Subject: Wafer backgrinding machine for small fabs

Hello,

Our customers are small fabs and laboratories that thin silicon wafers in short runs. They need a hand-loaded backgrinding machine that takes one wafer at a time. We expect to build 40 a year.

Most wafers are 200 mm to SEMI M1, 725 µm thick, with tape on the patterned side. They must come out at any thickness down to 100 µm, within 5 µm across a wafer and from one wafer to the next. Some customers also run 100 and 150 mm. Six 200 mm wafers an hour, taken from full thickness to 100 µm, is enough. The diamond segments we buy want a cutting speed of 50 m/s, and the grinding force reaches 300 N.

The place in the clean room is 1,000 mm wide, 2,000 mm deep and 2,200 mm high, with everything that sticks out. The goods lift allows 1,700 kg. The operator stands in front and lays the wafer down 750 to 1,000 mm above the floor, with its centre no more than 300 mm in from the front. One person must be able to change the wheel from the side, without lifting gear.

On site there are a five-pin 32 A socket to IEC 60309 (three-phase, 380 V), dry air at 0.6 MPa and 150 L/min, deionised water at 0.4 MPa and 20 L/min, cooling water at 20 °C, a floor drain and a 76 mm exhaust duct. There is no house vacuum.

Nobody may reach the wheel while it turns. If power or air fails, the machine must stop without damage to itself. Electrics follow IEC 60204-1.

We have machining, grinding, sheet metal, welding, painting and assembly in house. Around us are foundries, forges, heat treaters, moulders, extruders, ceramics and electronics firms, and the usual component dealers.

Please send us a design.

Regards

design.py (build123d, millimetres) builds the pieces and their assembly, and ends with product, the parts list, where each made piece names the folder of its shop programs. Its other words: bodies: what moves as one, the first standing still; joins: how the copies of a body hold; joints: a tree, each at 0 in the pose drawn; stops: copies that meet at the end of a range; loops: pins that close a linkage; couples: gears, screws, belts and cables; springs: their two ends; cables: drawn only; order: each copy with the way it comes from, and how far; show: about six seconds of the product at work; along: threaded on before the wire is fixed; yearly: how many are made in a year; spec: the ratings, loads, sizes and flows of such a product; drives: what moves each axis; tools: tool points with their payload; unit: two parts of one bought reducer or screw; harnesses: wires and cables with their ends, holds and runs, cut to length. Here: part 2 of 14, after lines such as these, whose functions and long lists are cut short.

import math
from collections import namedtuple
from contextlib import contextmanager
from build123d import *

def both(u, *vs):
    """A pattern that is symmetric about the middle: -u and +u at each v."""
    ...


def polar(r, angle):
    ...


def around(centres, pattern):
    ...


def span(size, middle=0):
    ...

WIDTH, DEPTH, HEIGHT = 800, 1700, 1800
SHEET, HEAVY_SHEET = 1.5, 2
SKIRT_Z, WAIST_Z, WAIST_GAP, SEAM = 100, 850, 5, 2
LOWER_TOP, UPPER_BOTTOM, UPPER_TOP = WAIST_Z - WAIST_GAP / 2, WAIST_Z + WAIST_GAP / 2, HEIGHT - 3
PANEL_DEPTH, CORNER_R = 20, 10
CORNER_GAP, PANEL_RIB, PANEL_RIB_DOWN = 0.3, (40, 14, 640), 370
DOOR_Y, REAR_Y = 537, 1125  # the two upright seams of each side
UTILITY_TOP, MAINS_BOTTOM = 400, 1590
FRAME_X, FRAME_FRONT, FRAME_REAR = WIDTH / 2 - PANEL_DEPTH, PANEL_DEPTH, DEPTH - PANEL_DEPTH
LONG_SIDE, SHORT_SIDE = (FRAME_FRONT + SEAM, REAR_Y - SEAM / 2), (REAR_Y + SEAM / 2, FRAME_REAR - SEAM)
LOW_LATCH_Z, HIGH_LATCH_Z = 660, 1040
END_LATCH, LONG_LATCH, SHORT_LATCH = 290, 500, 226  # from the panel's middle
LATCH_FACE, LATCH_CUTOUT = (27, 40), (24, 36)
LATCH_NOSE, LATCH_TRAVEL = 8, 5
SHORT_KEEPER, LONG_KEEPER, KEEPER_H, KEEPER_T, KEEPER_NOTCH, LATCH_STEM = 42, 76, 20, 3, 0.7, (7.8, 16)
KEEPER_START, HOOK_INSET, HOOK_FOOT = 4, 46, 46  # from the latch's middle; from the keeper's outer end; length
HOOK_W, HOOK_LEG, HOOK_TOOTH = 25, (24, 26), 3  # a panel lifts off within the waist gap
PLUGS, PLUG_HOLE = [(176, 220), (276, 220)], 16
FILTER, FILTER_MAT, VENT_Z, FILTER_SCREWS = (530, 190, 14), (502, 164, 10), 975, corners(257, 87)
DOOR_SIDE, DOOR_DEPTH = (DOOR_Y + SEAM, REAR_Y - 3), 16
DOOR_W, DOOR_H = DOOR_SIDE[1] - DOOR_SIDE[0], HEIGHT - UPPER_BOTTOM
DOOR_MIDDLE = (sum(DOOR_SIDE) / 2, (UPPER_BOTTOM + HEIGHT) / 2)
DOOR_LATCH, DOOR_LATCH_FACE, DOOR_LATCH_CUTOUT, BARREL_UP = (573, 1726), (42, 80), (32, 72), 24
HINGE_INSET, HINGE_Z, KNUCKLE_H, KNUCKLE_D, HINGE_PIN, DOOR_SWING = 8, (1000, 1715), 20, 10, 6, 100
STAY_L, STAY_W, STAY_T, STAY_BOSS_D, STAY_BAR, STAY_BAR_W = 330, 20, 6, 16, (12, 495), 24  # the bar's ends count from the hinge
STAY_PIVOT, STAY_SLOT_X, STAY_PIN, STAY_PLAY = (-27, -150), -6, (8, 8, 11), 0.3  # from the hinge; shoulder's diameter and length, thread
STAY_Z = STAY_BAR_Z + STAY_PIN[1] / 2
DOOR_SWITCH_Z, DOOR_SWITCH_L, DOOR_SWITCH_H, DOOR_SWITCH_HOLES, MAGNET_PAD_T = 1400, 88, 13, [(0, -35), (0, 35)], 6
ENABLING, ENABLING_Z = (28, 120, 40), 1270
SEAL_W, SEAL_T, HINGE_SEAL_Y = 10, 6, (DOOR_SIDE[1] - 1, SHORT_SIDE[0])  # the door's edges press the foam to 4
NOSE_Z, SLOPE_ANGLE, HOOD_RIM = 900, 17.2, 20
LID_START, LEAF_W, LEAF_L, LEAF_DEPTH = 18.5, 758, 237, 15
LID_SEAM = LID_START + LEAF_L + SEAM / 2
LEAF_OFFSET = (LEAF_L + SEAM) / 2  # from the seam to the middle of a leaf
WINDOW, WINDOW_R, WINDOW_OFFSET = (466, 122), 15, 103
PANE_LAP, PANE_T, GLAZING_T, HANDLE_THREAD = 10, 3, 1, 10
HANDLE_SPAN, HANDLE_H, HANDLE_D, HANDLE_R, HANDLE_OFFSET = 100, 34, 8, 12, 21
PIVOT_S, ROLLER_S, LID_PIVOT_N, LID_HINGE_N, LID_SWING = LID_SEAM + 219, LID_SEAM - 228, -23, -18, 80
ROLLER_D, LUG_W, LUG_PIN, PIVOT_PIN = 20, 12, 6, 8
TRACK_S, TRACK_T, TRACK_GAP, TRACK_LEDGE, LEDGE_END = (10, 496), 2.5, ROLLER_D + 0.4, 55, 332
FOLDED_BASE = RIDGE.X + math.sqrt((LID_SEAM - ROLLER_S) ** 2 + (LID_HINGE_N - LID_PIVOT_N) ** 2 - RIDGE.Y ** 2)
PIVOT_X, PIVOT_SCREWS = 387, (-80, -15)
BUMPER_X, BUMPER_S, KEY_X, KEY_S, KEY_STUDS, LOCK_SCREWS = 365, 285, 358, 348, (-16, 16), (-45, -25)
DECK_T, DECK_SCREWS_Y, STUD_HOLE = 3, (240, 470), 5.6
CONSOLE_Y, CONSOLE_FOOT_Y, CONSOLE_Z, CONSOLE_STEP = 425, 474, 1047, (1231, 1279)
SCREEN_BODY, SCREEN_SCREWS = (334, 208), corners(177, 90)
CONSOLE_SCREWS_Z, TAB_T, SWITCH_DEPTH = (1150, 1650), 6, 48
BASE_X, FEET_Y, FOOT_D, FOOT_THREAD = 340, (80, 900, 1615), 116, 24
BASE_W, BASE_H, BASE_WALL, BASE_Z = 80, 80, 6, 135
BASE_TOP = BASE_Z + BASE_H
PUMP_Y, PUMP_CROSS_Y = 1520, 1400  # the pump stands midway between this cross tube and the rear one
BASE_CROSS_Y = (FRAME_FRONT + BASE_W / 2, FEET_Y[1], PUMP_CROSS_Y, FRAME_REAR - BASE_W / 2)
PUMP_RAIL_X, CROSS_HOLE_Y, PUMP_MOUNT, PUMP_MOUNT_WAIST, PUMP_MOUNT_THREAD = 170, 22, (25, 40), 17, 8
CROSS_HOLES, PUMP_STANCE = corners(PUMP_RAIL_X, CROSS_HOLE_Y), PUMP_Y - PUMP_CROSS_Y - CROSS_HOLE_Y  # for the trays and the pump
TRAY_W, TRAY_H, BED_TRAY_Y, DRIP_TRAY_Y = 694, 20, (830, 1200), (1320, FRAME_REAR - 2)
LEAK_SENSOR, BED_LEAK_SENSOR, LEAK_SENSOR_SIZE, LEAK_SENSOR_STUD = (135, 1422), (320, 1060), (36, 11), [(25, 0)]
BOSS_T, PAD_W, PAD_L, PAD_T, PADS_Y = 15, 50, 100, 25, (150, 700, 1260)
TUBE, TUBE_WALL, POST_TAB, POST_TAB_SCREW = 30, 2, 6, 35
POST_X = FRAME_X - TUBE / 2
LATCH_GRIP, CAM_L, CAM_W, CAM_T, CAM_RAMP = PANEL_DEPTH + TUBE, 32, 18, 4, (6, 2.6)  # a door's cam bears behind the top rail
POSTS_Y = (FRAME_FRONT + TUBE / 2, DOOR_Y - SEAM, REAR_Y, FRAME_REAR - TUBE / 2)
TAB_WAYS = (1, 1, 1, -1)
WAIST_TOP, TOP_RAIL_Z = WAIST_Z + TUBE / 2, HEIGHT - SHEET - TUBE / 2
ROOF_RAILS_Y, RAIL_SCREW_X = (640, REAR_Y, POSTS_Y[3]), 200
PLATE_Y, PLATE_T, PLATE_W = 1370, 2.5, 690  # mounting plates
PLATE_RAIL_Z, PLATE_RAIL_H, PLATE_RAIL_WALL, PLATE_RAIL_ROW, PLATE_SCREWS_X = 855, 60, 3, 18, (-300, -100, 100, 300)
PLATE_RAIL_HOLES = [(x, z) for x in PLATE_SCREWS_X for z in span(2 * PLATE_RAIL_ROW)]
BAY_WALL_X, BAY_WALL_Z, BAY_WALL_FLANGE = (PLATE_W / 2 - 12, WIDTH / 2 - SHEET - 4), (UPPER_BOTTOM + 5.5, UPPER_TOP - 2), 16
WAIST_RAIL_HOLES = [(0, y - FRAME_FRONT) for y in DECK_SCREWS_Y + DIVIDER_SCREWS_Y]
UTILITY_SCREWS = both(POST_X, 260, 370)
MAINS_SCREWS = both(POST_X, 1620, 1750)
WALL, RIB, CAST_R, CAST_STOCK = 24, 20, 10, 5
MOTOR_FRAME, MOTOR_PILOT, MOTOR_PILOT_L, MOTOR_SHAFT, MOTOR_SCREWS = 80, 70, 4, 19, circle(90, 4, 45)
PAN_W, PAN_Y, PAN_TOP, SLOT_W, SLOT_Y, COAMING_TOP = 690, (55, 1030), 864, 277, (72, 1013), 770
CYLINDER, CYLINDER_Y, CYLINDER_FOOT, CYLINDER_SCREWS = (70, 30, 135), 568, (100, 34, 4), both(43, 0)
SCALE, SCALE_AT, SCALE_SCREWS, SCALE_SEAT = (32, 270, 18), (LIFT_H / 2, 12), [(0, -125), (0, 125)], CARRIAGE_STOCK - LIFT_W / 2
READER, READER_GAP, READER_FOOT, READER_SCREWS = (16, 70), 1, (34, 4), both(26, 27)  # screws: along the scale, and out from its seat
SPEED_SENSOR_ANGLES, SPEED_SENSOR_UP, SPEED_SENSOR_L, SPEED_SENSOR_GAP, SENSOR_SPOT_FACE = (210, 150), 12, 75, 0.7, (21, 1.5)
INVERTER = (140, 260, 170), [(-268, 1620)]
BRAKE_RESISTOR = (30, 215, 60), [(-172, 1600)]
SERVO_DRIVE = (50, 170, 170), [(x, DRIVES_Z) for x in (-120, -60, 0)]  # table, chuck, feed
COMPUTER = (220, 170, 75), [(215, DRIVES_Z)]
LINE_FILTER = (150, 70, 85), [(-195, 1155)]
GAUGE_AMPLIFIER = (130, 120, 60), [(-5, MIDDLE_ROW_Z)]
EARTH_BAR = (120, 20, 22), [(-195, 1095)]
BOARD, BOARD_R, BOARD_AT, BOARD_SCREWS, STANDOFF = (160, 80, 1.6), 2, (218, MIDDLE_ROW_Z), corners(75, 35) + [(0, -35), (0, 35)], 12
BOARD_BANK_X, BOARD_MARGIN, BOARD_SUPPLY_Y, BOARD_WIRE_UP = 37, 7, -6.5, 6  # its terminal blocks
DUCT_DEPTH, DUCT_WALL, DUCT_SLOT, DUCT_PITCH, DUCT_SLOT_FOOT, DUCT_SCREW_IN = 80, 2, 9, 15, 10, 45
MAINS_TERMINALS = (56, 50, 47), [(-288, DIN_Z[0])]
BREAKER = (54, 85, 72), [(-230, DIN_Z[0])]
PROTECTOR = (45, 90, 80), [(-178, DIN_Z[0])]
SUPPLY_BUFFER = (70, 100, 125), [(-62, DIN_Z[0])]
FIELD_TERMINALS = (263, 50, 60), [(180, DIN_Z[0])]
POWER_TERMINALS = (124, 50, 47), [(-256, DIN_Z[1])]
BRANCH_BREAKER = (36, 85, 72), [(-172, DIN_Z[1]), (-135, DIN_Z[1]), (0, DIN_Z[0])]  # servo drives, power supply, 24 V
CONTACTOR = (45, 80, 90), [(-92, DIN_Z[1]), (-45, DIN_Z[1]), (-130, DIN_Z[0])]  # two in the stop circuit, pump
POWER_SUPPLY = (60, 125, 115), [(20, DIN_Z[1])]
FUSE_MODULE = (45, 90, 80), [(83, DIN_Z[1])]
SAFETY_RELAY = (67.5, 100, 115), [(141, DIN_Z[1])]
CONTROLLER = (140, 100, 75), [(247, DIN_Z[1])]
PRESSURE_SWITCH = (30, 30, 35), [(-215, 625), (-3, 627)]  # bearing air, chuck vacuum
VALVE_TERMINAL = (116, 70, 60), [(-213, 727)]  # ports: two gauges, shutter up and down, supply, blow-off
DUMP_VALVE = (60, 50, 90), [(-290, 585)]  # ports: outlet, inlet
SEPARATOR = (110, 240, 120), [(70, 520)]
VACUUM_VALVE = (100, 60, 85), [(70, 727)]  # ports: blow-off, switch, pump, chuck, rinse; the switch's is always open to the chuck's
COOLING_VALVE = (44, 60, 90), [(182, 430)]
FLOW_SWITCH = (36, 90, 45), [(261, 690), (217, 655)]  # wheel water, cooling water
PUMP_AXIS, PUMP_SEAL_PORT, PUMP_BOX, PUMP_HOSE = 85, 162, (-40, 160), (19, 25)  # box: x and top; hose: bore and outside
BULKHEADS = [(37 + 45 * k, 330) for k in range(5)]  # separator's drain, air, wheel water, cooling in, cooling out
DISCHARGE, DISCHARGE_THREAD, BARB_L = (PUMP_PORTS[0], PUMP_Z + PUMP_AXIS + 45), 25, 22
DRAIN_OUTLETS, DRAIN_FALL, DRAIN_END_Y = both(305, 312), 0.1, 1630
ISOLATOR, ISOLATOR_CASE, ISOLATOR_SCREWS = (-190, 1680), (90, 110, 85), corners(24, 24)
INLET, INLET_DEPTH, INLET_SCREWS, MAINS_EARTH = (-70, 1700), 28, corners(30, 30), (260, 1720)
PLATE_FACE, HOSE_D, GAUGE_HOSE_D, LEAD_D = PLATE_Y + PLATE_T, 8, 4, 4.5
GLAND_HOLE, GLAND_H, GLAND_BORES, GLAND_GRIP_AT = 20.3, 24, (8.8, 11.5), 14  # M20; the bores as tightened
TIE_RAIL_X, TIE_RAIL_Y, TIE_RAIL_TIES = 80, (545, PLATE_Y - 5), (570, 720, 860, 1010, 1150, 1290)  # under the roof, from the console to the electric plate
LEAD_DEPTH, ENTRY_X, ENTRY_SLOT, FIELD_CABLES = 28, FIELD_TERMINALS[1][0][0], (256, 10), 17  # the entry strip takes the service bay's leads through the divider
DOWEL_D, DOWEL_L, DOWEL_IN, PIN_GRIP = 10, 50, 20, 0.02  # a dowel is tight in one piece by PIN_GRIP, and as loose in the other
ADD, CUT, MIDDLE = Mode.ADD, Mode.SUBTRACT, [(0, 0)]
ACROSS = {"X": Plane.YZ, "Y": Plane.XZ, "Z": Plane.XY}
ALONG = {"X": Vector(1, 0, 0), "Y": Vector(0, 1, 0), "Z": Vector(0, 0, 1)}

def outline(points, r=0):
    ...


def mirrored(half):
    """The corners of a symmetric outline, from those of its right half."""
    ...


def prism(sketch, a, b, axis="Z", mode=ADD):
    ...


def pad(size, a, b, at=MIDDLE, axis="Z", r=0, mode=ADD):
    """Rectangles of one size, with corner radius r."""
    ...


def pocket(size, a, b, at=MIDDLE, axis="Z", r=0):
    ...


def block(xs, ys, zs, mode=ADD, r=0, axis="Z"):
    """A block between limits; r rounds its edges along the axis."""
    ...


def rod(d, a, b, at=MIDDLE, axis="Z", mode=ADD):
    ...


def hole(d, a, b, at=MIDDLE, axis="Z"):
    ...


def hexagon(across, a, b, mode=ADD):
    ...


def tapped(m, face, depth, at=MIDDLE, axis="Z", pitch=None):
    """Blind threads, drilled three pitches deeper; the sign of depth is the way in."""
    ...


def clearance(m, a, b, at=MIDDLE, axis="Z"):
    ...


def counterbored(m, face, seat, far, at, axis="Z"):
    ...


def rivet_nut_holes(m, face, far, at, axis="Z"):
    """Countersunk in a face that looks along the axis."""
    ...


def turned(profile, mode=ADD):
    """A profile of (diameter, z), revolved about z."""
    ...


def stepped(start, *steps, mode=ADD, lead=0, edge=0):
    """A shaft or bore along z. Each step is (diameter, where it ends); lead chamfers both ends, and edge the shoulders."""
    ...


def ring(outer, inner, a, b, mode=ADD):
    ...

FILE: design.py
def radial_holes(d, angles, zs, r0, r1):
    with Locations(*[Plane((*polar((r0 + r1) / 2, angle), z), z_dir=(*polar(1, angle), 0)) for angle in angles for z in zs]):
        Cylinder(d / 2, abs(r1 - r0), mode=CUT)


def cast_form(section, a, b, axis="Z", mode=ADD):
    """A body or room of a casting, with all its edges rounded."""
    with BuildPart() as form:
        prism(outline(section, CAST_R + 2), a, b, axis)
        fillet(form.edges().filter_by(ACROSS[axis]), CAST_R)
    add(form.part, mode=mode)


def bays(start, ribs, end):
    """The rooms between ribs."""
    limits = [start, *[side for rib in ribs for side in span(RIB, rib)], end]
    return list(zip(limits[::2], limits[1::2]))


def folded(points, t=SHEET, r=None):
    """The section of a folded sheet: the metal lies left of the path, and each bend has the inside radius r."""
    r, path = r or t, [Vector(*p) for p in points]
    ways = [(b - a).normalized() for a, b in zip(path, path[1:])]
    lefts = [Vector(-w.Y, w.X) for w in ways]
    other = [p + (a + b) * (t / (1 + a.dot(b))) for p, a, b in zip(path, [lefts[0], *lefts], [*lefts, lefts[-1]])]
    with BuildSketch() as section:
        Polygon(*path, *reversed(other), align=None)
        for k in range(1, len(path) - 1):
            outside, inside = (path[k], other[k]) if ways[k - 1].cross(ways[k]).Z > 0 else (other[k], path[k])
            fillet(section.vertices().sort_by_distance(inside)[0], r)
            fillet(section.vertices().sort_by_distance(outside)[0], r + t)
    return section.sketch


def tray(w, h, depth, t=SHEET, side_r=None, end_depth=None):
    """A sheet with its outer face on z = 0 and four flanges folded up. Above the corner reliefs they reach out to meet."""
    side_r, end_depth, short = side_r or 2 * t, end_depth or depth, t + CORNER_GAP
    prism(folded([(-w / 2, depth), (-w / 2, 0), (w / 2, 0), (w / 2, depth)], t, side_r - t), *span(h - 4 * t), "Y")
    prism(folded([(-h / 2, end_depth), (-h / 2, 0), (h / 2, 0), (h / 2, end_depth)], t), *span(w - 2 * side_r), "X")
    pad((t, h - 2 * short), side_r + t, depth, both((w - t) / 2, 0))
    end = outline(mirrored([(w / 2 - side_r, 3 * t), (w / 2 - short, side_r + t), (w / 2 - short, end_depth)]))
    for y in span(h - t):
        prism(end, *span(t, y), "Y")


def box_tube(size, wall, a, b, axis):
    pad(size, a, b, axis=axis, r=2 * wall)
    pocket((size[0] - 2 * wall, size[1] - 2 * wall), a, b, axis=axis, r=wall)


def bent(points, radius, d, bore=0):
    """Rod or tube, bent along a path."""
    with BuildLine() as path:
        FilletPolyline(*points, radius=radius)
    with BuildSketch(Plane(points[0], z_dir=Vector(points[1]) - Vector(points[0]))) as section:
        Circle(d / 2)
        if bore:
            Circle(bore / 2, mode=CUT)
    sweep(section.sketch, path.wire())


# ---------------------------------------------------------------- Terminals and sockets of the bought units
# Each plug: how far it stands out of its socket; the socket's collar, its opening (a diameter, or width and height) and its depth.
Plug = namedtuple("Plug", "length collar opening depth")
PLUGS_BY_KIND = {"M8": Plug(30, 6, 7, 7), "M12": Plug(40, 10, 11, 9), "M17": Plug(52, 10, 17, 10), "M23": Plug(64, 10, 21, 12), "RJ45": Plug(22, 0, (12, 7), 13),
                 "USB-A": Plug(24, 0, (12.5, 5), 12), "USB-B": Plug(24, 0, (8.5, 8), 9), "HDMI": Plug(30, 0, (14, 5), 9), "D-sub": Plug(34, 0, (25.5, 8), 6),
                 "Micro-Fit": Plug(8, 0, (7, 4), 4), "pluggable": Plug(10, 0, None, 6), "fitting": Plug(0, 0, GAUGE_HOSE_D, 8), "lead": Plug(0, 0, 0, 0),
                 "screw": Plug(2, 0, 0, 0), "ring": Plug(11, 0, 0, 0), "ferrule": Plug(5, 0, 0, 8), "strip": Plug(0, 0, 0, 0), "solder": Plug(2, 0, 0, 0)}
Socket = namedtuple("Socket", "by at out row")  # at: on the unit's face
Terminals = namedtuple("Terminals", "pins out pitch")  # neighbours that one branch of a harness serves
RIGHT, BACK, UP = ALONG.values()
LEFT, FRONT, DOWN = -RIGHT, -BACK, -UP


def plug_of(by):
    return PLUGS_BY_KIND[by.split()[0]]


def socket(by, at, out, row=None):
    return Socket(by, Vector(at), out, row or (BACK if out.X else RIGHT))


def on_edge(unit, up, right, depth):
    """A point on a plate unit's upper (1) or lower (-1) face, right of its middle as the machine's x runs."""
    return Vector(-right, up * unit[0][1] / 2, depth)


def edge_socket(by, unit, up, right, depth, row=None):
    return socket(by, on_edge(unit, up, right, depth), BACK * up, row)


def side_socket(by, unit, right, up, depth):
    return socket(by, (-right * unit[0][0] / 2, up, depth), LEFT * right)


def terminal_row(middle, out, row, pitch, names):
    """A bar parts the groups of a row, and a dot leaves a place free."""
    places = names.replace("|", " ").split()
    at = {name: Vector(middle) + row * pitch * (k - (len(places) - 1) / 2) for k, name in enumerate(places)}
    return [Terminals({name: at[name] for name in group.split() if name != "."}, out, pitch) for group in names.split("|")]


def edge_rows(unit, pitch, *rows):
    """Each row: upper or lower face, depth, names, and its offset to the right if it has one."""
    return [group for up, depth, names, *right in rows for group in terminal_row(on_edge(unit, up, sum(right), depth), BACK * up, LEFT, pitch, names)]


def field_terminal_groups():
    """Three double-deck blocks for each cable: pins 1 to 3 on the lower deck and 4 to 6 on the upper; a is the panel's side, b the field's."""
    def group(cables, side, up):
        return Terminals({f"{k}{side}{n + 1}": on_edge(FIELD_TERMINALS, up, DUCT_PITCH * (k - (FIELD_CABLES + 1) / 2 + (n % 3 - 1) / 3), LEAD_DEPTH + (10 if n > 2 else 0))
                          for k in cables for n in range(6)}, BACK * up, DUCT_PITCH / 3)

    cables = range(1, FIELD_CABLES + 1)
    return [group(cables[k:k + 2], "a", 1) for k in range(0, FIELD_CABLES, 2)] + [group([k], "b", -1) for k in cables]


MAINS_POLES, POWER_PITCH, FINE_PITCH = "L1 L2 L3 N PE", 8.2, 3.5
TERMINALS = {
    "Mains inlet": terminal_row((0, 0, -INLET_DEPTH), DOWN, RIGHT, POWER_PITCH, MAINS_POLES),
    "Isolator case": [group for up, names in ((1, "1 3 5 N1 PE1"), (-1, "2 4 6 N2 PE2"))
                      for group in terminal_row((0, up * ISOLATOR_CASE[1] / 2, 17 - ISOLATOR_CASE[2]), BACK * up, RIGHT, 11, names)],
    "Mains terminals": edge_rows(MAINS_TERMINALS, POWER_PITCH, (1, 24, "1a 2a | 3a 4a 5a 6a"), (-1, 24, "1b 2b | 3b 4b 5b 6b")),
    # Bridges join 1 to 4 with 5 to 8, and 9 to 11 with 12 to 14.
    "Power terminals": edge_rows(POWER_TERMINALS, POWER_PITCH, (1, 24, "1a 2a 3a 4a | 5a 6a 7a 8a | 9a 10a 11a | 12a 13a 14a"),
                                 (-1, 24, "1b 2b 3b 4b | 5b 6b 7b | 8b 9b 10b 11b 12b 13b 14b")),
    "Field terminals": field_terminal_groups(),
    "Main breaker": edge_rows(BREAKER, 18, (1, 30, "1 3 5"), (-1, 30, "2 4 6")),
    "Branch breaker": edge_rows(BRANCH_BREAKER, 18, (1, 30, "1 3"), (-1, 30, "2 4")),
    "Motor protector": edge_rows(PROTECTOR, 12, (1, 30, "1 3 5"), (-1, 30, "2 4 6")),
    "Contactor": edge_rows(CONTACTOR, 12, (1, 30, "1 3 5"), (-1, 30, "2 4 6")) + edge_rows(CONTACTOR, 8, (1, 54, "A1 A2 21 22")),
    "Line filter": [group for right, names in ((-1, MAINS_POLES), (1, "L1o L2o L3o No"))
                    for group in terminal_row((-right * LINE_FILTER[0][0] / 2, 0, 30), LEFT * right, BACK, 10, names)],
    "Earth bar": terminal_row((0, -EARTH_BAR[0][1] / 4, 16), FRONT, LEFT, 10, "1 | 2 3 4 | 5 6 7 8 | 9 10 11"),
    "Inverter": edge_rows(INVERTER, 10, (-1, 66, "L1 L2 L3 PE", -42), (-1, 115, "U V W MPE", 38))
    + edge_rows(INVERTER, 6, (-1, 66, "B+ B- B1 B2", -6), (-1, 145, "T1 T2", 50)),
    "Power supply": edge_rows(POWER_SUPPLY, 7.5, (1, 40, "0 | + -"), (-1, 30, "L N PE")),
    "Supply buffer": edge_rows(SUPPLY_BUFFER, 7.5, (1, 40, "IN+ IN- . | 13 14"), (-1, 30, "OUT+ OUT-")),
    "Fuse module": edge_rows(FUSE_MODULE, 5, (1, 34, "1+ 1- 2+ 2- | 3+ 3- 4+ 4-"), (1, 52, "5+ 5- 6+ 6- | 7+ 7- 10+ 10-"), (-1, 40, "IN+ IN- | 8+ 8- 9+ 9-")),
    "Safety relay": edge_rows(SAFETY_RELAY, FINE_PITCH, (1, 68, "T1 I1 T2 I2 | T3 I3 T4 I4 | T5 I5 T6 I6 | T7 I7 T8 I8 Q1 M1"),
                              (1, 54, "T9 I9 T10 I10 . . . . | T11 I11 T12 I12"), (1, 38, "A1 A2 Q2 Q3 M2 M3 T13 I13 | Q4 Q5 Q6 Q7 Q8 Q9 Q10 Q11"),
                              (1, 18, "P1 N1 A1e B1e S1 . | P2 N2 A2e B2e S2"),
                              (-1, 64, "T14 I14 T15 I15"), (-1, 40, "Q12 M12 T16 I16 Q13 M13 T17 I17 | T18 I18 X1 X2")),
    "Motion controller": edge_rows(CONTROLLER, FINE_PITCH, (1, 18, "P1 N1 I1 . | P2 N2 I2 . | P3 N3 I3 . | P4 N4 I4", -10), (1, 34, "L+ M", -55),
                                   (1, 50, "P5 I5 Q1 N5 . . . . | Q2 Q3 Q4 N6", -10),
                                   (-1, 46, "Q5 Q6 Q7 Q8 Q9 Q10 N7 | Q11 Q12 I6 I7 I8 I9 N8 | I10 I11 Q13 N9", 30),
                                   (-1, 28, "Q14 N10 P6 I12 I13 | P7 I14 Q15 N11 Q16 N12 | P8 N13 I15 P9 N14 I16", 30)),
    **{case: terminal_row((0, 0, -SWITCH_DEPTH), DOWN, RIGHT, 4, names)
       for case, names in (("Stop case", "11 12 21 22"), ("Start case", "13 14 X1 X2"), ("Selector case", "13 14 21 22"))}}
SOCKETS = {
    "Inverter": {"control": edge_socket("pluggable 3.81 6", INVERTER, -1, 26, 66), "bus in": socket("RJ45", (-50, -60, INVERTER[0][2]), UP)},
    "Brake resistor": {"leads": edge_socket("lead", BRAKE_RESISTOR, -1, 0, 30)},
    "Servo drive": {"mains": edge_socket("pluggable 5.08 3", SERVO_DRIVE, -1, -14, 67), "control": edge_socket("pluggable 3.81 6", SERVO_DRIVE, -1, 11, 67),
                    "motor": edge_socket("pluggable 5.08 6", SERVO_DRIVE, 1, 0, 72), "encoder": edge_socket("D-sub 15", SERVO_DRIVE, 1, -10, 125, UP),
                    "scale": edge_socket("M12 8", SERVO_DRIVE, 1, 14, 155),
                    "bus in": socket("RJ45", (0, -15, SERVO_DRIVE[0][2]), UP), "bus out": socket("RJ45", (0, 15, SERVO_DRIVE[0][2]), UP)},
    "Computer": {"supply": edge_socket("pluggable 5.08 2", COMPUTER, -1, -80, 40), "network": edge_socket("RJ45", COMPUTER, -1, -20, 50),
                 "video": edge_socket("HDMI", COMPUTER, 1, -92, 56), "touch": edge_socket("USB-A", COMPUTER, 1, -66, 56)},
    "Motion controller": {"network": edge_socket("RJ45", CONTROLLER, 1, 53, 46), "gauges": edge_socket("RJ45", CONTROLLER, -1, -45, 46),
                          "bus out": socket("RJ45", (50, 0, CONTROLLER[0][2]), UP)},
    "Gauge amplifier": {name: side_socket(by, GAUGE_AMPLIFIER, 1, up, depth) for name, by, up, depth in (
        ("gauge 1", "M8 4", -45, 30), ("gauge 2", "M8 4", -25, 30), ("data", "RJ45", 5, 38), ("supply", "pluggable 3.81 2", 35, 36))},
    "Interface board": {"J1": socket("ferrule", (BOARD_MARGIN - BOARD[0] / 2 - 4.6, BOARD_SUPPLY_Y, BOARD_WIRE_UP), LEFT),
                        **{f"J{k}": socket("ferrule", (x * BOARD_BANK_X, y * (BOARD[1] / 2 - BOARD_MARGIN + 4.6), BOARD_WIRE_UP), BACK * y)
                           for k, (x, y) in enumerate(((-1, 1), (-1, -1), (1, 1), (1, -1)), 2)}},
    "Table motor case": {"power": socket("M17 6", (-54, -14, 62), UP), "encoder": socket("M12 8", (-52, 14, 62), UP)},
    "Feed motor case": {"power": socket("M17 6", (0, MOTOR_FRAME / 2, 80), BACK), "encoder": socket("M12 8", (-10, MOTOR_FRAME / 2, 115), BACK)},
    "Chuck motor case": {"power": socket("M17 6", (-14, -MOTOR_FRAME / 2, -170), FRONT), "encoder": socket("M12 8", (14, -MOTOR_FRAME / 2, -170), FRONT)},
    "Spindle socket": {"power": socket("M23 8", (-16, 0, 28), LEFT)},
    "Speed sensor": {"plug": socket("M12 5", (0, 0, SPEED_SENSOR_L - PLUGS_BY_KIND["M12"].collar), UP)},  # its barrel's end is the socket
    "Limit sensor": {"lead": socket("lead", (20, 0, 2.2), RIGHT)},
    "Scale reader": {"lead": socket("lead", (-READER[1] / 2, SCALE[2] / 2, READER[0] / 2), LEFT)},
    "Gauge head": {"lead": socket("lead", (12, 0, 40), UP), "air": socket("fitting", (-12, 0, 40), UP)},
    "Shutter cylinder": {name: socket(by, (-CYLINDER[0] / 2, 0, z), LEFT) for name, by, z in (("lift", "fitting", 20), ("reeds", "M8 4", 60), ("close", "fitting", 110))},
    "Door switch": {name: socket("M8 4", (0, up * DOOR_SWITCH_L / 2, DOOR_SWITCH_H / 2), BACK * up) for name, up in (("upper", 1), ("lower", -1))},
    "Enabling switch": {"lead": socket("lead", (0, -ENABLING[1] / 2, ENABLING[2] / 2), FRONT)},
    "Lid lock": {"plug": socket("M12 8", (-17, 85, -16), LEFT)},
    "Touchscreen": {name: socket(by, (TIE_RAIL_X + x, SCREEN_BODY[1] / 2, -22), BACK)
                    for name, by, x in (("video", "HDMI", 0), ("touch", "USB-B", -24), ("supply", "pluggable 3.81 2", 22))},
    "Light base": {"plug": socket("M12 5", (0, 0, 0), DOWN)},
    "Fan": {"plug": socket("Micro-Fit 2x1", (35, 60, -12), BACK)},
    "Vacuum pump": {"box": socket("screw", (PUMP_BOX[0], 28 + GLAND_H, PUMP_BOX[1] - 12), BACK)},  # where the cable leaves its gland
    "Leak sensor": {"lead": socket("lead", (-LEAK_SENSOR_SIZE[0] / 2, 0, LEAK_SENSOR_SIZE[1] / 2), LEFT)},
    "Water valve": {"coil": socket("M8 3", (14, 7, 28), BACK)},
    "Cooling valve": {"coil": edge_socket("M8 3", COOLING_VALVE, -1, -11, 24)},
    "Vacuum valve": {"coil": side_socket("M8 3", VACUUM_VALVE, 1, 12, 30)},
    "Dump valve": {f"channel {k}": edge_socket("M12 4", DUMP_VALVE, 1, right, 34) for k, right in ((1, -20), (2, 14))},
    "Valve terminal": {"valves": side_socket("M8 6", VALVE_TERMINAL, -1, 26, 18), "shutter": side_socket("M8 6", VALVE_TERMINAL, -1, 10, 18),
                       "reeds": socket("M8 4", (50, 20, VALVE_TERMINAL[0][2]), UP)},
    "Pressure switch": {"plug": edge_socket("M8 3", PRESSURE_SWITCH, 1, 10, 20)},
    "Flow switch": {"plug": socket("M8 3", (-12, FLOW_SWITCH[0][1] / 2 - 15, 38), BACK)},
    "Water separator": {"plug": edge_socket("M8 4", SEPARATOR, 1, 47, 62)}}
# For each piece that closes round bundles: where, and the bore that each needs. The harnesses fill it.
GRIPS = {piece: {} for piece in ("Entry frame", "Entry strip", "Air grommet", "Console grommet", "Rib bush", "Well bush")}


def connections(piece):
    """A unit's wire entries and sockets."""
    entries, under = {}, (Align.CENTER, Align.CENTER, Align.MAX)
    for pins, out, pitch in TERMINALS.get(piece, ()):
        entries.setdefault(min(pitch - 1, 6), []).extend(Plane(at, z_dir=out) for at in pins.values())
    for d, planes in entries.items():
        with Locations(*planes):
            Cylinder(d / 2, 2 * plug_of("ferrule").depth, mode=CUT)
    for by, at, out, row in SOCKETS.get(piece, {}).values():
        _, collar, opening, depth = plug_of(by)
        if opening is None:
            pitch, poles = map(float, by.split()[1:])
            opening = pitch * poles, 8
        with Locations(Plane(at + out * collar, x_dir=row, z_dir=out)):
            if collar:
                Cylinder(opening / 2 + 1.5, collar + 2, align=under)
            if isinstance(opening, tuple):
                Box(*opening, 2 * depth, mode=CUT)
            elif opening:
                Cylinder(opening / 2, depth, align=under, mode=CUT)
            if collar:  # its contact insert
                Cylinder(opening / 2 - 1, depth, align=under)


def grip_holes(piece, a, b):
    for place, bore in GRIPS[piece].items():
        hole(bore, a, b, [place])


# ---------------------------------------------------------------- Base and cage
def make_base_side():
    """Origin: middle of the front end."""
    with BuildPart() as part:
        box_tube((BASE_W, BASE_H), BASE_WALL, 0, FRAME_REAR - FRAME_FRONT, "Y")
        hole(25, -BASE_H / 2, 0, [(0, y - FRAME_FRONT) for y in FEET_Y])
        hole(6, 0, BASE_H / 2, both(POST_X - BASE_X, *[y + way * POST_TAB_SCREW - FRAME_FRONT for y, way in zip(POSTS_Y, TAB_WAYS)]))  # serves either side
    return part.part


def make_base_cross():
    with BuildPart() as part:
        box_tube((BASE_W, BASE_H), BASE_WALL, *span(2 * BASE_X - BASE_W), "X")
        hole(6, 0, BASE_H / 2, CROSS_HOLES)
    return part.part


def make_foot_boss():
    with BuildPart() as part:
        pad((PAD_W, BASE_W), 0, BOSS_T)
        hole(FOOT_THREAD, 0, BOSS_T)
    return part.part


def make_bed_pad():
    with BuildPart() as part:
        pad((PAD_W, PAD_L), 0, PAD_T)
        hole(16, 0, PAD_T)
    return part.part


def leak_tray(ys, holes):
    """It lies on the base, between the posts. Its corners and their reliefs are welded tight."""
    with BuildPart() as part:
        tray(TRAY_W, ys[1] - ys[0], TRAY_H)
        clearance(6, 0, SHEET, around([(0, -sum(ys) / 2)], holes))
    return part.part


def make_drip_tray():
    """Under the service plate with its unions, the pump and the drain outlets."""
    return leak_tray(DRIP_TRAY_Y, both(PUMP_RAIL_X, *span(2 * PUMP_STANCE, PUMP_Y)))


def make_bed_tray():
    """Under the pan's two drains and the weep hole of the bed's trough."""
    return leak_tray(BED_TRAY_Y, around([(0, BASE_CROSS_Y[1])], CROSS_HOLES))


def tube_plug(size, wall):
    """Its face lies on z = 0, flush with the tube's end. Its three ribs are sold 1 oversize, and drawn as the tube bends them"""
    bore = size - 2 * wall
    with BuildPart() as part:
        pad((bore - 2, bore - 2), -14, 0, r=wall)
        for z in (0, -6, -12):
            pad((bore + 0.05, bore + 0.05), z - 2, z, r=wall)
        pocket((bore - 6, bore - 6), -14, -2, r=wall / 2)
    return part.part


def make_base_plug():
    return tube_plug(BASE_W, BASE_WALL)


def make_rail_plug():
    return tube_plug(TUBE, TUBE_WALL)


def make_post_tab():
    with BuildPart() as part:
        block(span(TUBE), (-TUBE / 2, POST_TAB_SCREW + 15), (0, POST_TAB), r=3)
        clearance(6, 0, POST_TAB, [(0, POST_TAB_SCREW)])
    return part.part


def make_lower_post():
    with BuildPart() as part:
        box_tube((TUBE, TUBE), TUBE_WALL, 0, WAIST_Z - TUBE / 2 - BASE_TOP - POST_TAB, "Z")
    return part.part


def make_upper_post():
    with BuildPart() as part:
        box_tube((TUBE, TUBE), TUBE_WALL, 0, TOP_RAIL_Z - TUBE / 2 - WAIST_TOP, "Z")
    return part.part


def switch_holes(axis):
    rivet_nut_holes(4, TUBE / 2, 0, around([(0, DOOR_SWITCH_Z - WAIST_TOP)], DOOR_SWITCH_HOLES), axis)


def make_console_post():
    with BuildPart() as part:
        add(make_upper_post())
        counterbored(6, TUBE / 2, 0, -TUBE / 2, [(0, z - WAIST_TOP) for z in CONSOLE_SCREWS_Z], "Y")  # the head bears inside the front wall
        switch_holes("Y")
    return part.part


def make_rear_post():
    with BuildPart() as part:
        add(make_upper_post())
        for axis in "XY":
            switch_holes(axis)
    return part.part


def make_waist_rail():
    with BuildPart() as part:
        box_tube((TUBE, TUBE), TUBE_WALL, 0, FRAME_REAR - FRAME_FRONT, "Y")
        rivet_nut_holes(5, TUBE / 2, 0, WAIST_RAIL_HOLES)
    return part.part


def make_top_rail():
    with BuildPart() as part:
        box_tube((TUBE, TUBE), TUBE_WALL, 0, FRAME_REAR - POSTS_Y[1] + TUBE / 2, "Y")
    return part.part


def make_cross_rail():
    with BuildPart() as part:
        box_tube((TUBE, TUBE), TUBE_WALL, *span(2 * POST_X - TUBE), "X")
        rivet_nut_holes(5, TUBE / 2, 0, both(RAIL_SCREW_X, 0))
    return part.part


def make_plate_rail():
    with BuildPart() as part:
        box_tube((TUBE, PLATE_RAIL_H), PLATE_RAIL_WALL, *span(2 * POST_X - TUBE), "X")
        rivet_nut_holes(6, TUBE / 2, 0, PLATE_RAIL_HOLES, "Y")
    return part.part

def make_right_bay_wall():
    """Welded between the rails, it shuts the electric bay's front beside the mounting plate, which bears on it.
    Its flange carries a foam strip for the side panel. Origin: on the floor, in the middle of the plate's front face."""
    (inner, outer), rail, top = BAY_WALL_X, POST_X - TUBE / 2, TOP_RAIL_Z - TUBE / 2
    with BuildPart() as part:
        prism(folded([(outer, -BAY_WALL_FLANGE), (outer, 0), (inner, 0)], HEAVY_SHEET), *BAY_WALL_Z)
        for xs, low, high in (((0, rail), PLATE_RAIL_Z + PLATE_RAIL_H / 2, top + 0.5), ((rail, FRAME_X), WAIST_TOP, top)):  # cross rails, side rails
            for zs in ((0, low), (high, HEIGHT)):
                block(xs, (-HEAVY_SHEET, 0), zs, CUT)
    return part.part


def make_left_bay_wall():
    with BuildPart() as part:
        add(make_right_bay_wall())
        mirror(about=Plane.YZ, mode=Mode.REPLACE)
    return part.part


def make_bay_seal():
    """The side panel presses it to 4."""
    with BuildPart() as part:
        pad((SEAL_W, BAY_WALL_Z[1] - BAY_WALL_Z[0]), *span(SEAL_T))
    return part.part


def make_divider_seal():
    """It fills the slot between the mounting plate and the divider, whose edge presses it to 8.5."""
    with BuildPart() as part:
        pad((PLATE_W, SEAL_T), 0, 2 * SEAL_T)
    return part.part


def keeper(length):
    """A panel's hook hangs on it, or a latch clicks into the notch at its end and catches behind it."""
    with BuildPart() as part:
        pad((length + 2 * KEEPER_NOTCH, KEEPER_H), 0, KEEPER_T, r=0.5)
        pocket((2 * KEEPER_NOTCH, LATCH_STEM[1] + 0.2), 0, KEEPER_T, both(length / 2 + KEEPER_NOTCH, 0))
    return part.part


def make_short_keeper():
    return keeper(SHORT_KEEPER)


def make_long_keeper():
    return keeper(LONG_KEEPER)


def make_panel_spacer():
    with BuildPart() as part:
        ring(12, 5, 0, PANEL_DEPTH - SHEET)
    return part.part


def make_hinge_lug():
    """Origin: the hinge's axis, on the top face."""
    with BuildPart() as part:
        block((HINGE_INSET - PANEL_DEPTH, 0), span(KNUCKLE_D), (-KNUCKLE_H, 0))
        rod(KNUCKLE_D, -KNUCKLE_H, 0)
        hole(HINGE_PIN - PIN_GRIP, -KNUCKLE_H, 0)
    return part.part


# ---------------------------------------------------------------- Skin
# A panel's outer face lies on z = 0 about its middle, with y up and the flanges toward +z.
def make_foot():
    with BuildPart() as part:
        turned([(0, 0), (FOOT_D - 4, 0), (FOOT_D, 2), (FOOT_D, 17), (FOOT_D - 6, 20), (44, 26), (30, 26), (FOOT_THREAD, 30),
                (FOOT_THREAD, 158), (FOOT_THREAD - 4, 160), (0, 160)])
        hexagon(46, 40, 64)
    return part.part


def lift_off_panel(w, zs, latch, latch_z, side_r=None):
    tray(w, zs[1] - zs[0], PANEL_DEPTH, side_r=side_r)
    pocket(LATCH_CUTOUT, 0, SHEET, both(latch, latch_z - sum(zs) / 2))


def vent_slots(centres, columns, rows):
    slots = [(50 * (i - (columns - 1) / 2), 10 * (k - (rows - 1) / 2)) for i in range(columns) for k in range(rows)]
    pocket((44, 5), 0, SHEET, around(centres, slots))


def make_front_panel():
    with BuildPart() as part:
        lift_off_panel(WIDTH, (SKIRT_Z, LOWER_TOP), END_LATCH, LOW_LATCH_Z, CORNER_R)
    return part.part


def make_left_panel():
    with BuildPart() as part:
        lift_off_panel(LONG_SIDE[1] - LONG_SIDE[0], (SKIRT_Z, LOWER_TOP), LONG_LATCH, LOW_LATCH_Z)
    return part.part


def make_right_panel():
    with BuildPart() as part:
        add(make_left_panel())
        hole(PLUG_HOLE, 0, SHEET, [(sum(LONG_SIDE) / 2 - y, z - (SKIRT_Z + LOWER_TOP) / 2) for y, z in PLUGS])
    return part.part


def make_lower_side_panel():
    with BuildPart() as part:
        lift_off_panel(SHORT_SIDE[1] - SHORT_SIDE[0], (SKIRT_Z, LOWER_TOP), SHORT_LATCH, LOW_LATCH_Z)
    return part.part


def make_upper_side_panel():
    with BuildPart() as part:
        lift_off_panel(SHORT_SIDE[1] - SHORT_SIDE[0], (UPPER_BOTTOM, UPPER_TOP), SHORT_LATCH, HIGH_LATCH_Z)
    return part.part


def make_lower_rear_panel():
    with BuildPart() as part:
        lift_off_panel(WIDTH, (UTILITY_TOP + SEAM, LOWER_TOP), END_LATCH, LOW_LATCH_Z, CORNER_R)
        vent_slots([(0, -120)], 6, 6)
    return part.part


def make_upper_rear_panel():
    zs = (UPPER_BOTTOM, MAINS_BOTTOM - WAIST_GAP)
    vent = [(0, VENT_Z - sum(zs) / 2)]
    with BuildPart() as part:
        lift_off_panel(WIDTH, zs, END_LATCH, HIGH_LATCH_Z, CORNER_R)
        vent_slots(vent, 10, 16)
        clearance(4, 0, SHEET, around(vent, FILTER_SCREWS))
    return part.part


def make_filter_frame():
    with BuildPart() as part:
        pad(FILTER[:2], 0, FILTER[2], r=3)
        pocket([size - 4 for size in FILTER_MAT[:2]], 0, FILTER[2])
        pocket(FILTER_MAT[:2], *span(FILTER_MAT[2], FILTER[2] / 2))
        hole(4, 0, 10, FILTER_SCREWS)
    return part.part


def make_filter_mat():
    """The roof's fans draw the cabinet's air through it."""
    with BuildPart() as part:
        pad(FILTER_MAT[:2], *span(FILTER_MAT[2], FILTER[2] / 2))
    return part.part


def make_utility_panel():
    down = [(0, -(SKIRT_Z + UTILITY_TOP) / 2)]
    with BuildPart() as part:
        tray(WIDTH, UTILITY_TOP - SKIRT_Z, PANEL_DEPTH, side_r=CORNER_R)
        clearance(5, 0, SHEET, around(down, UTILITY_SCREWS))
        for d, places in ((22.3, BULKHEADS), (DISCHARGE_THREAD + 0.3, [DISCHARGE]), (40.3, DRAIN_OUTLETS)):
            hole(d, 0, SHEET, around(down, places))
    return part.part


def make_mains_panel():
    """It is screwed on over the electric bay's rear panel, and carries the inlet and the isolator."""
    down = [(0, -(MAINS_BOTTOM + UPPER_TOP) / 2)]
    with BuildPart() as part:
        tray(WIDTH, UPPER_TOP - MAINS_BOTTOM, PANEL_DEPTH, side_r=CORNER_R)
        clearance(5, 0, SHEET, around(down, MAINS_SCREWS))
        clearance(4, 0, SHEET, around(down, around([ISOLATOR], ISOLATOR_SCREWS) + around([INLET], INLET_SCREWS)))
        for d, place in ((42, ISOLATOR), (52, INLET)):
            hole(d, 0, SHEET, around(down, [place]))
    return part.part


def make_panel_hook():
    """Its leg stands on the keeper, with a tooth behind it; the latches keep the panel from rising.
    Origin: on the panel's inner face, level with the keeper's top edge. Its foot has room for an earth stud."""
    reach, x, (h, length) = PANEL_DEPTH - SHEET + 0.1, HOOK_W / 2 + 2 * SHEET, HOOK_LEG
    with BuildPart() as part:
        block(span(HOOK_W), (0, HOOK_FOOT), (0, SHEET))
        prism(folded([(0, 0), (x, 0), (x, length)]), 0, h, "Y")
        prism(outline([(0, reach), (0, length), (-HOOK_TOOTH, length), (-HOOK_TOOTH, reach + 0.5)]), x - SHEET, x, "X")
    return part.part


def make_panel_rib():
    """A hat section, spot-welded upright behind a wide panel."""
    w, h, length = PANEL_RIB
    with BuildPart() as part:
        prism(folded(mirrored([(-w / 2 - 15, 0), (-w / 2, 0), (-w / 2, h - SHEET)])), *span(length), "Y")
    return part.part


def make_panel_latch():
    """Snap-in slide latch; its nose points to +x. A finger slides the whole latch back in its cut-out, against a spring that is left out"""
    (w, h), middle = LATCH_CUTOUT, [(LATCH_TRAVEL / 2, 0)]
    with BuildPart() as part:
        pad(LATCH_FACE, -1.5, 0, r=2)
        pad((w - LATCH_TRAVEL - 0.2, h - 0.2), 0, 14, middle)
        prism(outline([(-h / 2 - 0.5, SHEET), (h / 2 + 0.5, SHEET), (h / 2 - 0.1, 7), (-h / 2 + 0.1, 7)]), *span(10), "X")
        pad(LATCH_STEM, 14, 28)
        prism(outline([(0, PANEL_DEPTH), (LATCH_NOSE, PANEL_DEPTH), (LATCH_NOSE, PANEL_DEPTH + 1), (LATCH_STEM[0] / 2, 28), (0, 28)]), *span(LATCH_STEM[1]), "Y")
        pocket((16, 28), -1.5, 10, middle, r=2)
    return part.part


def make_locking_latch():
    """The same latch for the electric bay, with a lock in its finger well"""
    with BuildPart() as part:
        add(make_panel_latch())
        rod(10, 3, 10, [(LATCH_TRAVEL / 2, 8)])
        pocket((1.5, 6), 3, 9, [(LATCH_TRAVEL / 2, 8)])
    return part.part


def make_hole_plug():
    with BuildPart() as part:
        turned([(0, -6), (8, -5.5), (15, -3.5), (20, 0), (PLUG_HOLE - 0.1, 0), (PLUG_HOLE - 0.1, SHEET), (PLUG_HOLE + 0.8, SHEET),
                (PLUG_HOLE - 1, 8), (13, 8), (13, 0), (0, 0)])
    return part.part


def make_gun_hook():
    """A plate with a tongue folded out, on which the rinsing gun hangs."""
    with BuildPart() as part:
        pad((64, 64), 0, SHEET, r=4)
        block(span(30), (0, 24), (0, SHEET), CUT)
        prism(folded([(-5, 0), (4, 0), (4, 16)]), *span(26), "X")
    return part.part


def on_door(y, z):
    return DOOR_MIDDLE[0] - y, z - DOOR_MIDDLE[1]


def make_right_door():
    with BuildPart() as part:
        tray(DOOR_W, DOOR_H, DOOR_DEPTH)
        pocket(DOOR_LATCH_CUTOUT, 0, SHEET, [on_door(*DOOR_LATCH)])
        pocket((4 * SHEET, 2 * KNUCKLE_H + 2), 0, DOOR_DEPTH, [on_door(DOOR_SIDE[1], z - KNUCKLE_H) for z in HINGE_Z])
    return part.part


def make_left_door():
    with BuildPart() as part:
        add(make_right_door())
        mirror(about=Plane.YZ, mode=Mode.REPLACE)
    return part.part


def make_hinge_eye():
    with BuildPart() as part:
        block((0, HINGE_INSET - SHEET), span(KNUCKLE_D), (0, KNUCKLE_H))
        rod(KNUCKLE_D, 0, KNUCKLE_H)
        hole(HINGE_PIN + 0.2, 0, KNUCKLE_H)
    return part.part


def stay_reach(swing):
    """How far from the hinge the stay's pin stands in the door's slot."""
    x, y, _ = Vector(*STAY_PIVOT).rotate(Axis.Z, -swing)
    return math.sqrt(STAY_L ** 2 - (x - STAY_SLOT_X) ** 2) - y


def make_stay_bar():
    """It stiffens the door, and the end of its slot stops it. Origin: the hinge's axis."""
    face, near, far = HINGE_INSET - SHEET, stay_reach(DOOR_SWING) + STAY_PLAY / 2, stay_reach(0) + 2
    with BuildPart() as part:
        block((face - STAY_BAR_W, face), [-y for y in STAY_BAR], span(STAY_T), r=3)
        with BuildSketch():
            with Locations((STAY_SLOT_X, -(near + far) / 2)):
                SlotCenterToCenter(far - near, STAY_PIN[0] + STAY_PLAY, rotation=90)
        extrude(amount=STAY_T, both=True, mode=CUT)
    return part.part


def make_door_stay():
    """Origin: under its pivot."""
    with BuildPart() as part:
        with BuildSketch():
            with Locations((STAY_L / 2, 0)):
                SlotCenterToCenter(STAY_L, STAY_W)
        extrude(amount=STAY_T)
        hole(STAY_PIN[0] + STAY_PLAY, 0, STAY_T)
        hole(6, 0, STAY_T, [(STAY_L, 0)])
    return part.part


def make_stay_boss():
    with BuildPart() as part:
        ring(STAY_BOSS_D, 6, 0, TOP_RAIL_Z - TUBE / 2 - STAY_Z - STAY_PIN[1])
    return part.part


def make_door_seal():
    """On the cage, under the door's upper, front and lower edges; origin level with the door's middle. It ends short of the swinging rear edge."""
    front, rear, bottom, top = -(DOOR_W - SHEET + SEAL_W) / 2, DOOR_W / 2 - HINGE_INSET - KNUCKLE_D, -DOOR_H / 2 - SEAM, DOOR_H / 2
    with BuildPart() as part:
        block(span(SEAL_T), (front, rear), (bottom, top))
        block(span(SEAL_T), (front + SEAL_W, rear), (bottom + SEAL_W, top - SEAL_W), CUT)
    return part.part


def make_hinge_seal():
    with BuildPart() as part:
        block(span(SEAL_T), [y - DOOR_MIDDLE[0] for y in HINGE_SEAL_Y], span(DOOR_H))
    return part.part


def make_door_latch_case():
    w, h = DOOR_LATCH_CUTOUT
    with BuildPart() as part:
        pad(DOOR_LATCH_FACE, -3, 0, r=3)
        pad((w - 0.2, h - 0.2), 0, 15)
        prism(outline([(-w / 2 - 0.5, SHEET), (w / 2 + 0.5, SHEET), (w / 2 - 0.1, 8), (-w / 2 + 0.1, 8)]), -25, 5, "Y")
        rod(18, 15, LATCH_GRIP - 0.1, [(0, BARREL_UP)])
        pocket((26, 46), -3, 10, [(0, -11)], r=2)
        pad((23, 43), -3, 10, [(0, -11)], r=2)
        hole(12.1, -3, LATCH_GRIP, [(0, BARREL_UP)])
        hole(20.2, -3, 0, [(0, BARREL_UP)])
    return part.part


def make_door_latch_plug():
    with BuildPart() as part:
        stepped(-4, (20, 0), (12, LATCH_GRIP))
        pad((8, 8), LATCH_GRIP, LATCH_GRIP + CAM_T - 0.3)
        hole(5, LATCH_GRIP - 8, LATCH_GRIP + CAM_T)
        pocket((2, 10), -4, -1)
    return part.part


def make_door_latch_cam():
    """Its ramp draws the door onto the seal."""
    with BuildPart() as part:
        block(span(CAM_W), (-CAM_W / 2, CAM_L), (0, CAM_T), r=7)
        bearing_face = part.faces().sort_by(Axis.Z)[0]
        chamfer(bearing_face.edges(), *CAM_RAMP, reference=bearing_face)
        rod(CAM_W - 4, 0, CAM_T)
        pocket((8.05, 8.05), 0, CAM_T)
    return part.part


def make_door_switch():
    with BuildPart() as part:
        pad((25, DOOR_SWITCH_L), 0, DOOR_SWITCH_H, r=2)
        clearance(4, 0, DOOR_SWITCH_H, DOOR_SWITCH_HOLES)
        connections("Door switch")
    return part.part


def make_enabling_switch():
    """A grip that hangs by its magnet inside the right door. It enables only while it is held half pressed."""
    w, h, d = ENABLING
    with BuildPart() as part:
        block(span(w), span(h), (0, d), r=8, axis="Y")
        pad((w / 2, h / 2), d, d + 6, r=4)
    return part.part


def make_magnet_pad():
    with BuildPart() as part:
        pad((16, DOOR_SWITCH_L), 0, MAGNET_PAD_T, r=2)
        hole(4, 0, MAGNET_PAD_T, DOOR_SWITCH_HOLES)
    return part.part


def make_door_magnet():
    with BuildPart() as part:
        pad((DOOR_SWITCH_H, DOOR_SWITCH_L), 0, 3, r=2)
        pad((DOOR_SWITCH_H, 48), 3, 11, r=2)
        clearance(4, 0, 3, DOOR_SWITCH_HOLES)
    return part.part


# The hood's origin is the middle of its nose line.
HOOD_SLOPE = Rot(SLOPE_ANGLE, 0, 0)
BALL_S = CORNER_R * math.tan(math.radians(90 - SLOPE_ANGLE) / 2)  # where the nose's round ends on the slope


def on_slope(s, n):
    place = (HOOD_SLOPE * Pos(0, s, n)).position
    return place.Y, place.Z


def hood_form(inset):
    rise, drop = math.tan(math.radians(SLOPE_ANGLE)), inset / math.cos(math.radians(SLOPE_ANGLE))
    bottom = UPPER_BOTTOM - NOSE_Z
    with BuildPart() as form:
        prism(outline([(inset, bottom), (DOOR_Y, bottom), (DOOR_Y, DOOR_Y * rise - drop), (inset, inset * rise - drop)]), *span(WIDTH - 2 * inset), "X")
        fillet([e for e in form.edges() if e.center().Z > bottom + 1 and e.center().Y < DOOR_Y - 1], CORNER_R - inset)
    return form.part


def ball_sector(y, z):
    """The angle between the front face and the slope, seen along x from the centre of their round."""
    return outline(around([(y, z)], [(0, 0), polar(2 * CORNER_R, 90 + SLOPE_ANGLE), polar(2 * CORNER_R, 180)]))


def make_hood():
    """One blank: the nose, two cheeks, and a rim folded in along each."""
    flat_x, rim_x, end = WIDTH / 2 - CORNER_R, WIDTH / 2 - HOOD_RIM, TRACK_S[1]
    rim_s, mitre = BALL_S + flat_x - rim_x, 0.2
    with BuildPart() as part:
        add(hood_form(0))
        add(hood_form(SHEET), mode=CUT)
        half = [(rim_x - mitre, rim_s), (flat_x - mitre, BALL_S), (flat_x, BALL_S), (flat_x, BALL_S + mitre), (rim_x, rim_s + mitre),
                (rim_x, end), (WIDTH, end), (WIDTH, 2 * end)]
        extrude(HOOD_SLOPE * outline(mirrored(half)), CORNER_R, both=True, mode=CUT)
        block(span(2 * WIDTH), (CONSOLE_FOOT_Y + 1, DEPTH), (CONSOLE_Z - 1 - NOSE_Z, HEIGHT), CUT)
        for side in (-1, 1):
            prism(ball_sector(*on_slope(BALL_S, -CORNER_R)), side * (flat_x - mitre), side * WIDTH, "X", CUT)
    return part.part


def make_hood_corner():
    """The ball corner, welded in and dressed."""
    with BuildPart() as part:
        Sphere(CORNER_R, rotation=(0, 90, 0))
        prism(ball_sector(0, 0), 0, 2 * CORNER_R, "X", Mode.INTERSECT)
    return part.part


def deck_screws():
    return both(POST_X, *DECK_SCREWS_Y) + both(RAIL_SCREW_X, POSTS_Y[0])


def make_deck():
    end = POSTS_Y[1] - TUBE / 2 - SEAM
    with BuildPart() as part:
        block(span(WIDTH - 2 * SHEET), (SHEET, end), (0, DECK_T), r=CORNER_R - SHEET)
        block(span(PAN_W - 30), (SLOT_Y[0], DEPTH), (0, DECK_T), CUT, r=60)
        clearance(5, 0, DECK_T, deck_screws())
    return part.part


def lid_track():
    """Origin: the hood's inner face at the nose line, level with the ledge."""
    back = WIDTH / 2 - SHEET
    prism(folded([(-TRACK_LEDGE, -TRACK_T), (0, -TRACK_T), (0, TRACK_GAP + TRACK_T), (-15, TRACK_GAP + TRACK_T)], TRACK_T), *TRACK_S, "Y")
    block((-2 * TRACK_LEDGE, LEAF_W / 2 + SEAM - back), (LEDGE_END, DOOR_Y), (-TRACK_T, 0), CUT, r=3)
    clearance(4, -TRACK_T, 0, [(PIVOT_X - back, PIVOT_S + s) for s in PIVOT_SCREWS])


def make_right_track():
    with BuildPart() as part:
        lid_track()
    return part.part


def make_left_track():
    with BuildPart() as part:
        lid_track()
        mirror(about=Plane.YZ, mode=Mode.REPLACE)
    return part.part


def lid_leaf(side):
    tray(LEAF_W, LEAF_L, LEAF_DEPTH)
    pocket(WINDOW, 0, SHEET, [(0, side * (WINDOW_OFFSET - LEAF_OFFSET))], r=WINDOW_R)


def make_front_leaf():
    with BuildPart() as part:
        lid_leaf(-1)
        clearance(4, 0, SHEET, both(HANDLE_SPAN / 2, LEAF_OFFSET - HANDLE_OFFSET))
    return part.part


def leaf_studs():
    """Two for the bumpers, two for the lock's key."""
    return around([(0, -LID_SEAM - LEAF_OFFSET)], both(BUMPER_X, BUMPER_S) + [(-KEY_X, KEY_S + s) for s in KEY_STUDS])


def make_rear_leaf():
    with BuildPart() as part:
        lid_leaf(1)
    return part.part


def make_pane():
    with BuildPart() as part:
        pad([size + 2 * PANE_LAP for size in WINDOW], 0, PANE_T, r=WINDOW_R + PANE_LAP)
    return part.part


def make_pane_gasket():
    with BuildPart() as part:
        pad([size + 2 * PANE_LAP for size in WINDOW], 0, GLAZING_T, r=WINDOW_R + PANE_LAP)
        pocket(WINDOW, 0, GLAZING_T, r=WINDOW_R)
    return part.part


def handle_path():
    return [(x, 0, z) for x, z in mirrored([(-HANDLE_SPAN / 2, 0), (-HANDLE_SPAN / 2, HANDLE_H - HANDLE_D / 2)])]


def make_handle():
    with BuildPart() as part:
        bent(handle_path(), HANDLE_R, HANDLE_D)
        tapped(4, 0, HANDLE_THREAD, both(HANDLE_SPAN / 2, 0))
    return part.part


def lid_lug(bore):
    with BuildPart() as part:
        block(span(LUG_W), span(14), (0, -LID_PIVOT_N - 2 * SHEET))
        rod(14, *span(LUG_W), axis="X")
        hole(bore, *span(LUG_W), axis="X")
    return part.part


def make_pivot_lug():
    return lid_lug(PIVOT_PIN - PIN_GRIP)


def make_roller_lug():  # tapped M6
    return lid_lug(LUG_PIN)


def make_lid_roller():
    """Origin: the shoulder of its stud."""
    with BuildPart() as part:
        stepped(-LUG_W, (LUG_PIN, 0), (10, 7), (ROLLER_D, 16), lead=0.5)
    return part.part


def make_lid_pivot_case():
    """Its nose is the stop that the roller meets."""
    with BuildPart() as part:
        block(span(12), (ROLLER_D / 2 - FOLDED_BASE, 10), (-TRACK_GAP / 2, 8))
        hole(PIVOT_PIN + 0.06, *span(12), axis="X")
        tapped(4, -TRACK_GAP / 2, 9, [(0, s) for s in PIVOT_SCREWS])
    return part.part


def make_lid_pivot_shaft():
    """Its end is knurled where it is pressed into the lug; it is drawn plain"""
    case = PIVOT_X - LEAF_W / 2 + SHEET
    with BuildPart() as part:
        stepped(-LUG_W, (PIVOT_PIN, 0), (12, case - 6.1), (PIVOT_PIN, case + 6), lead=0.5)
    return part.part
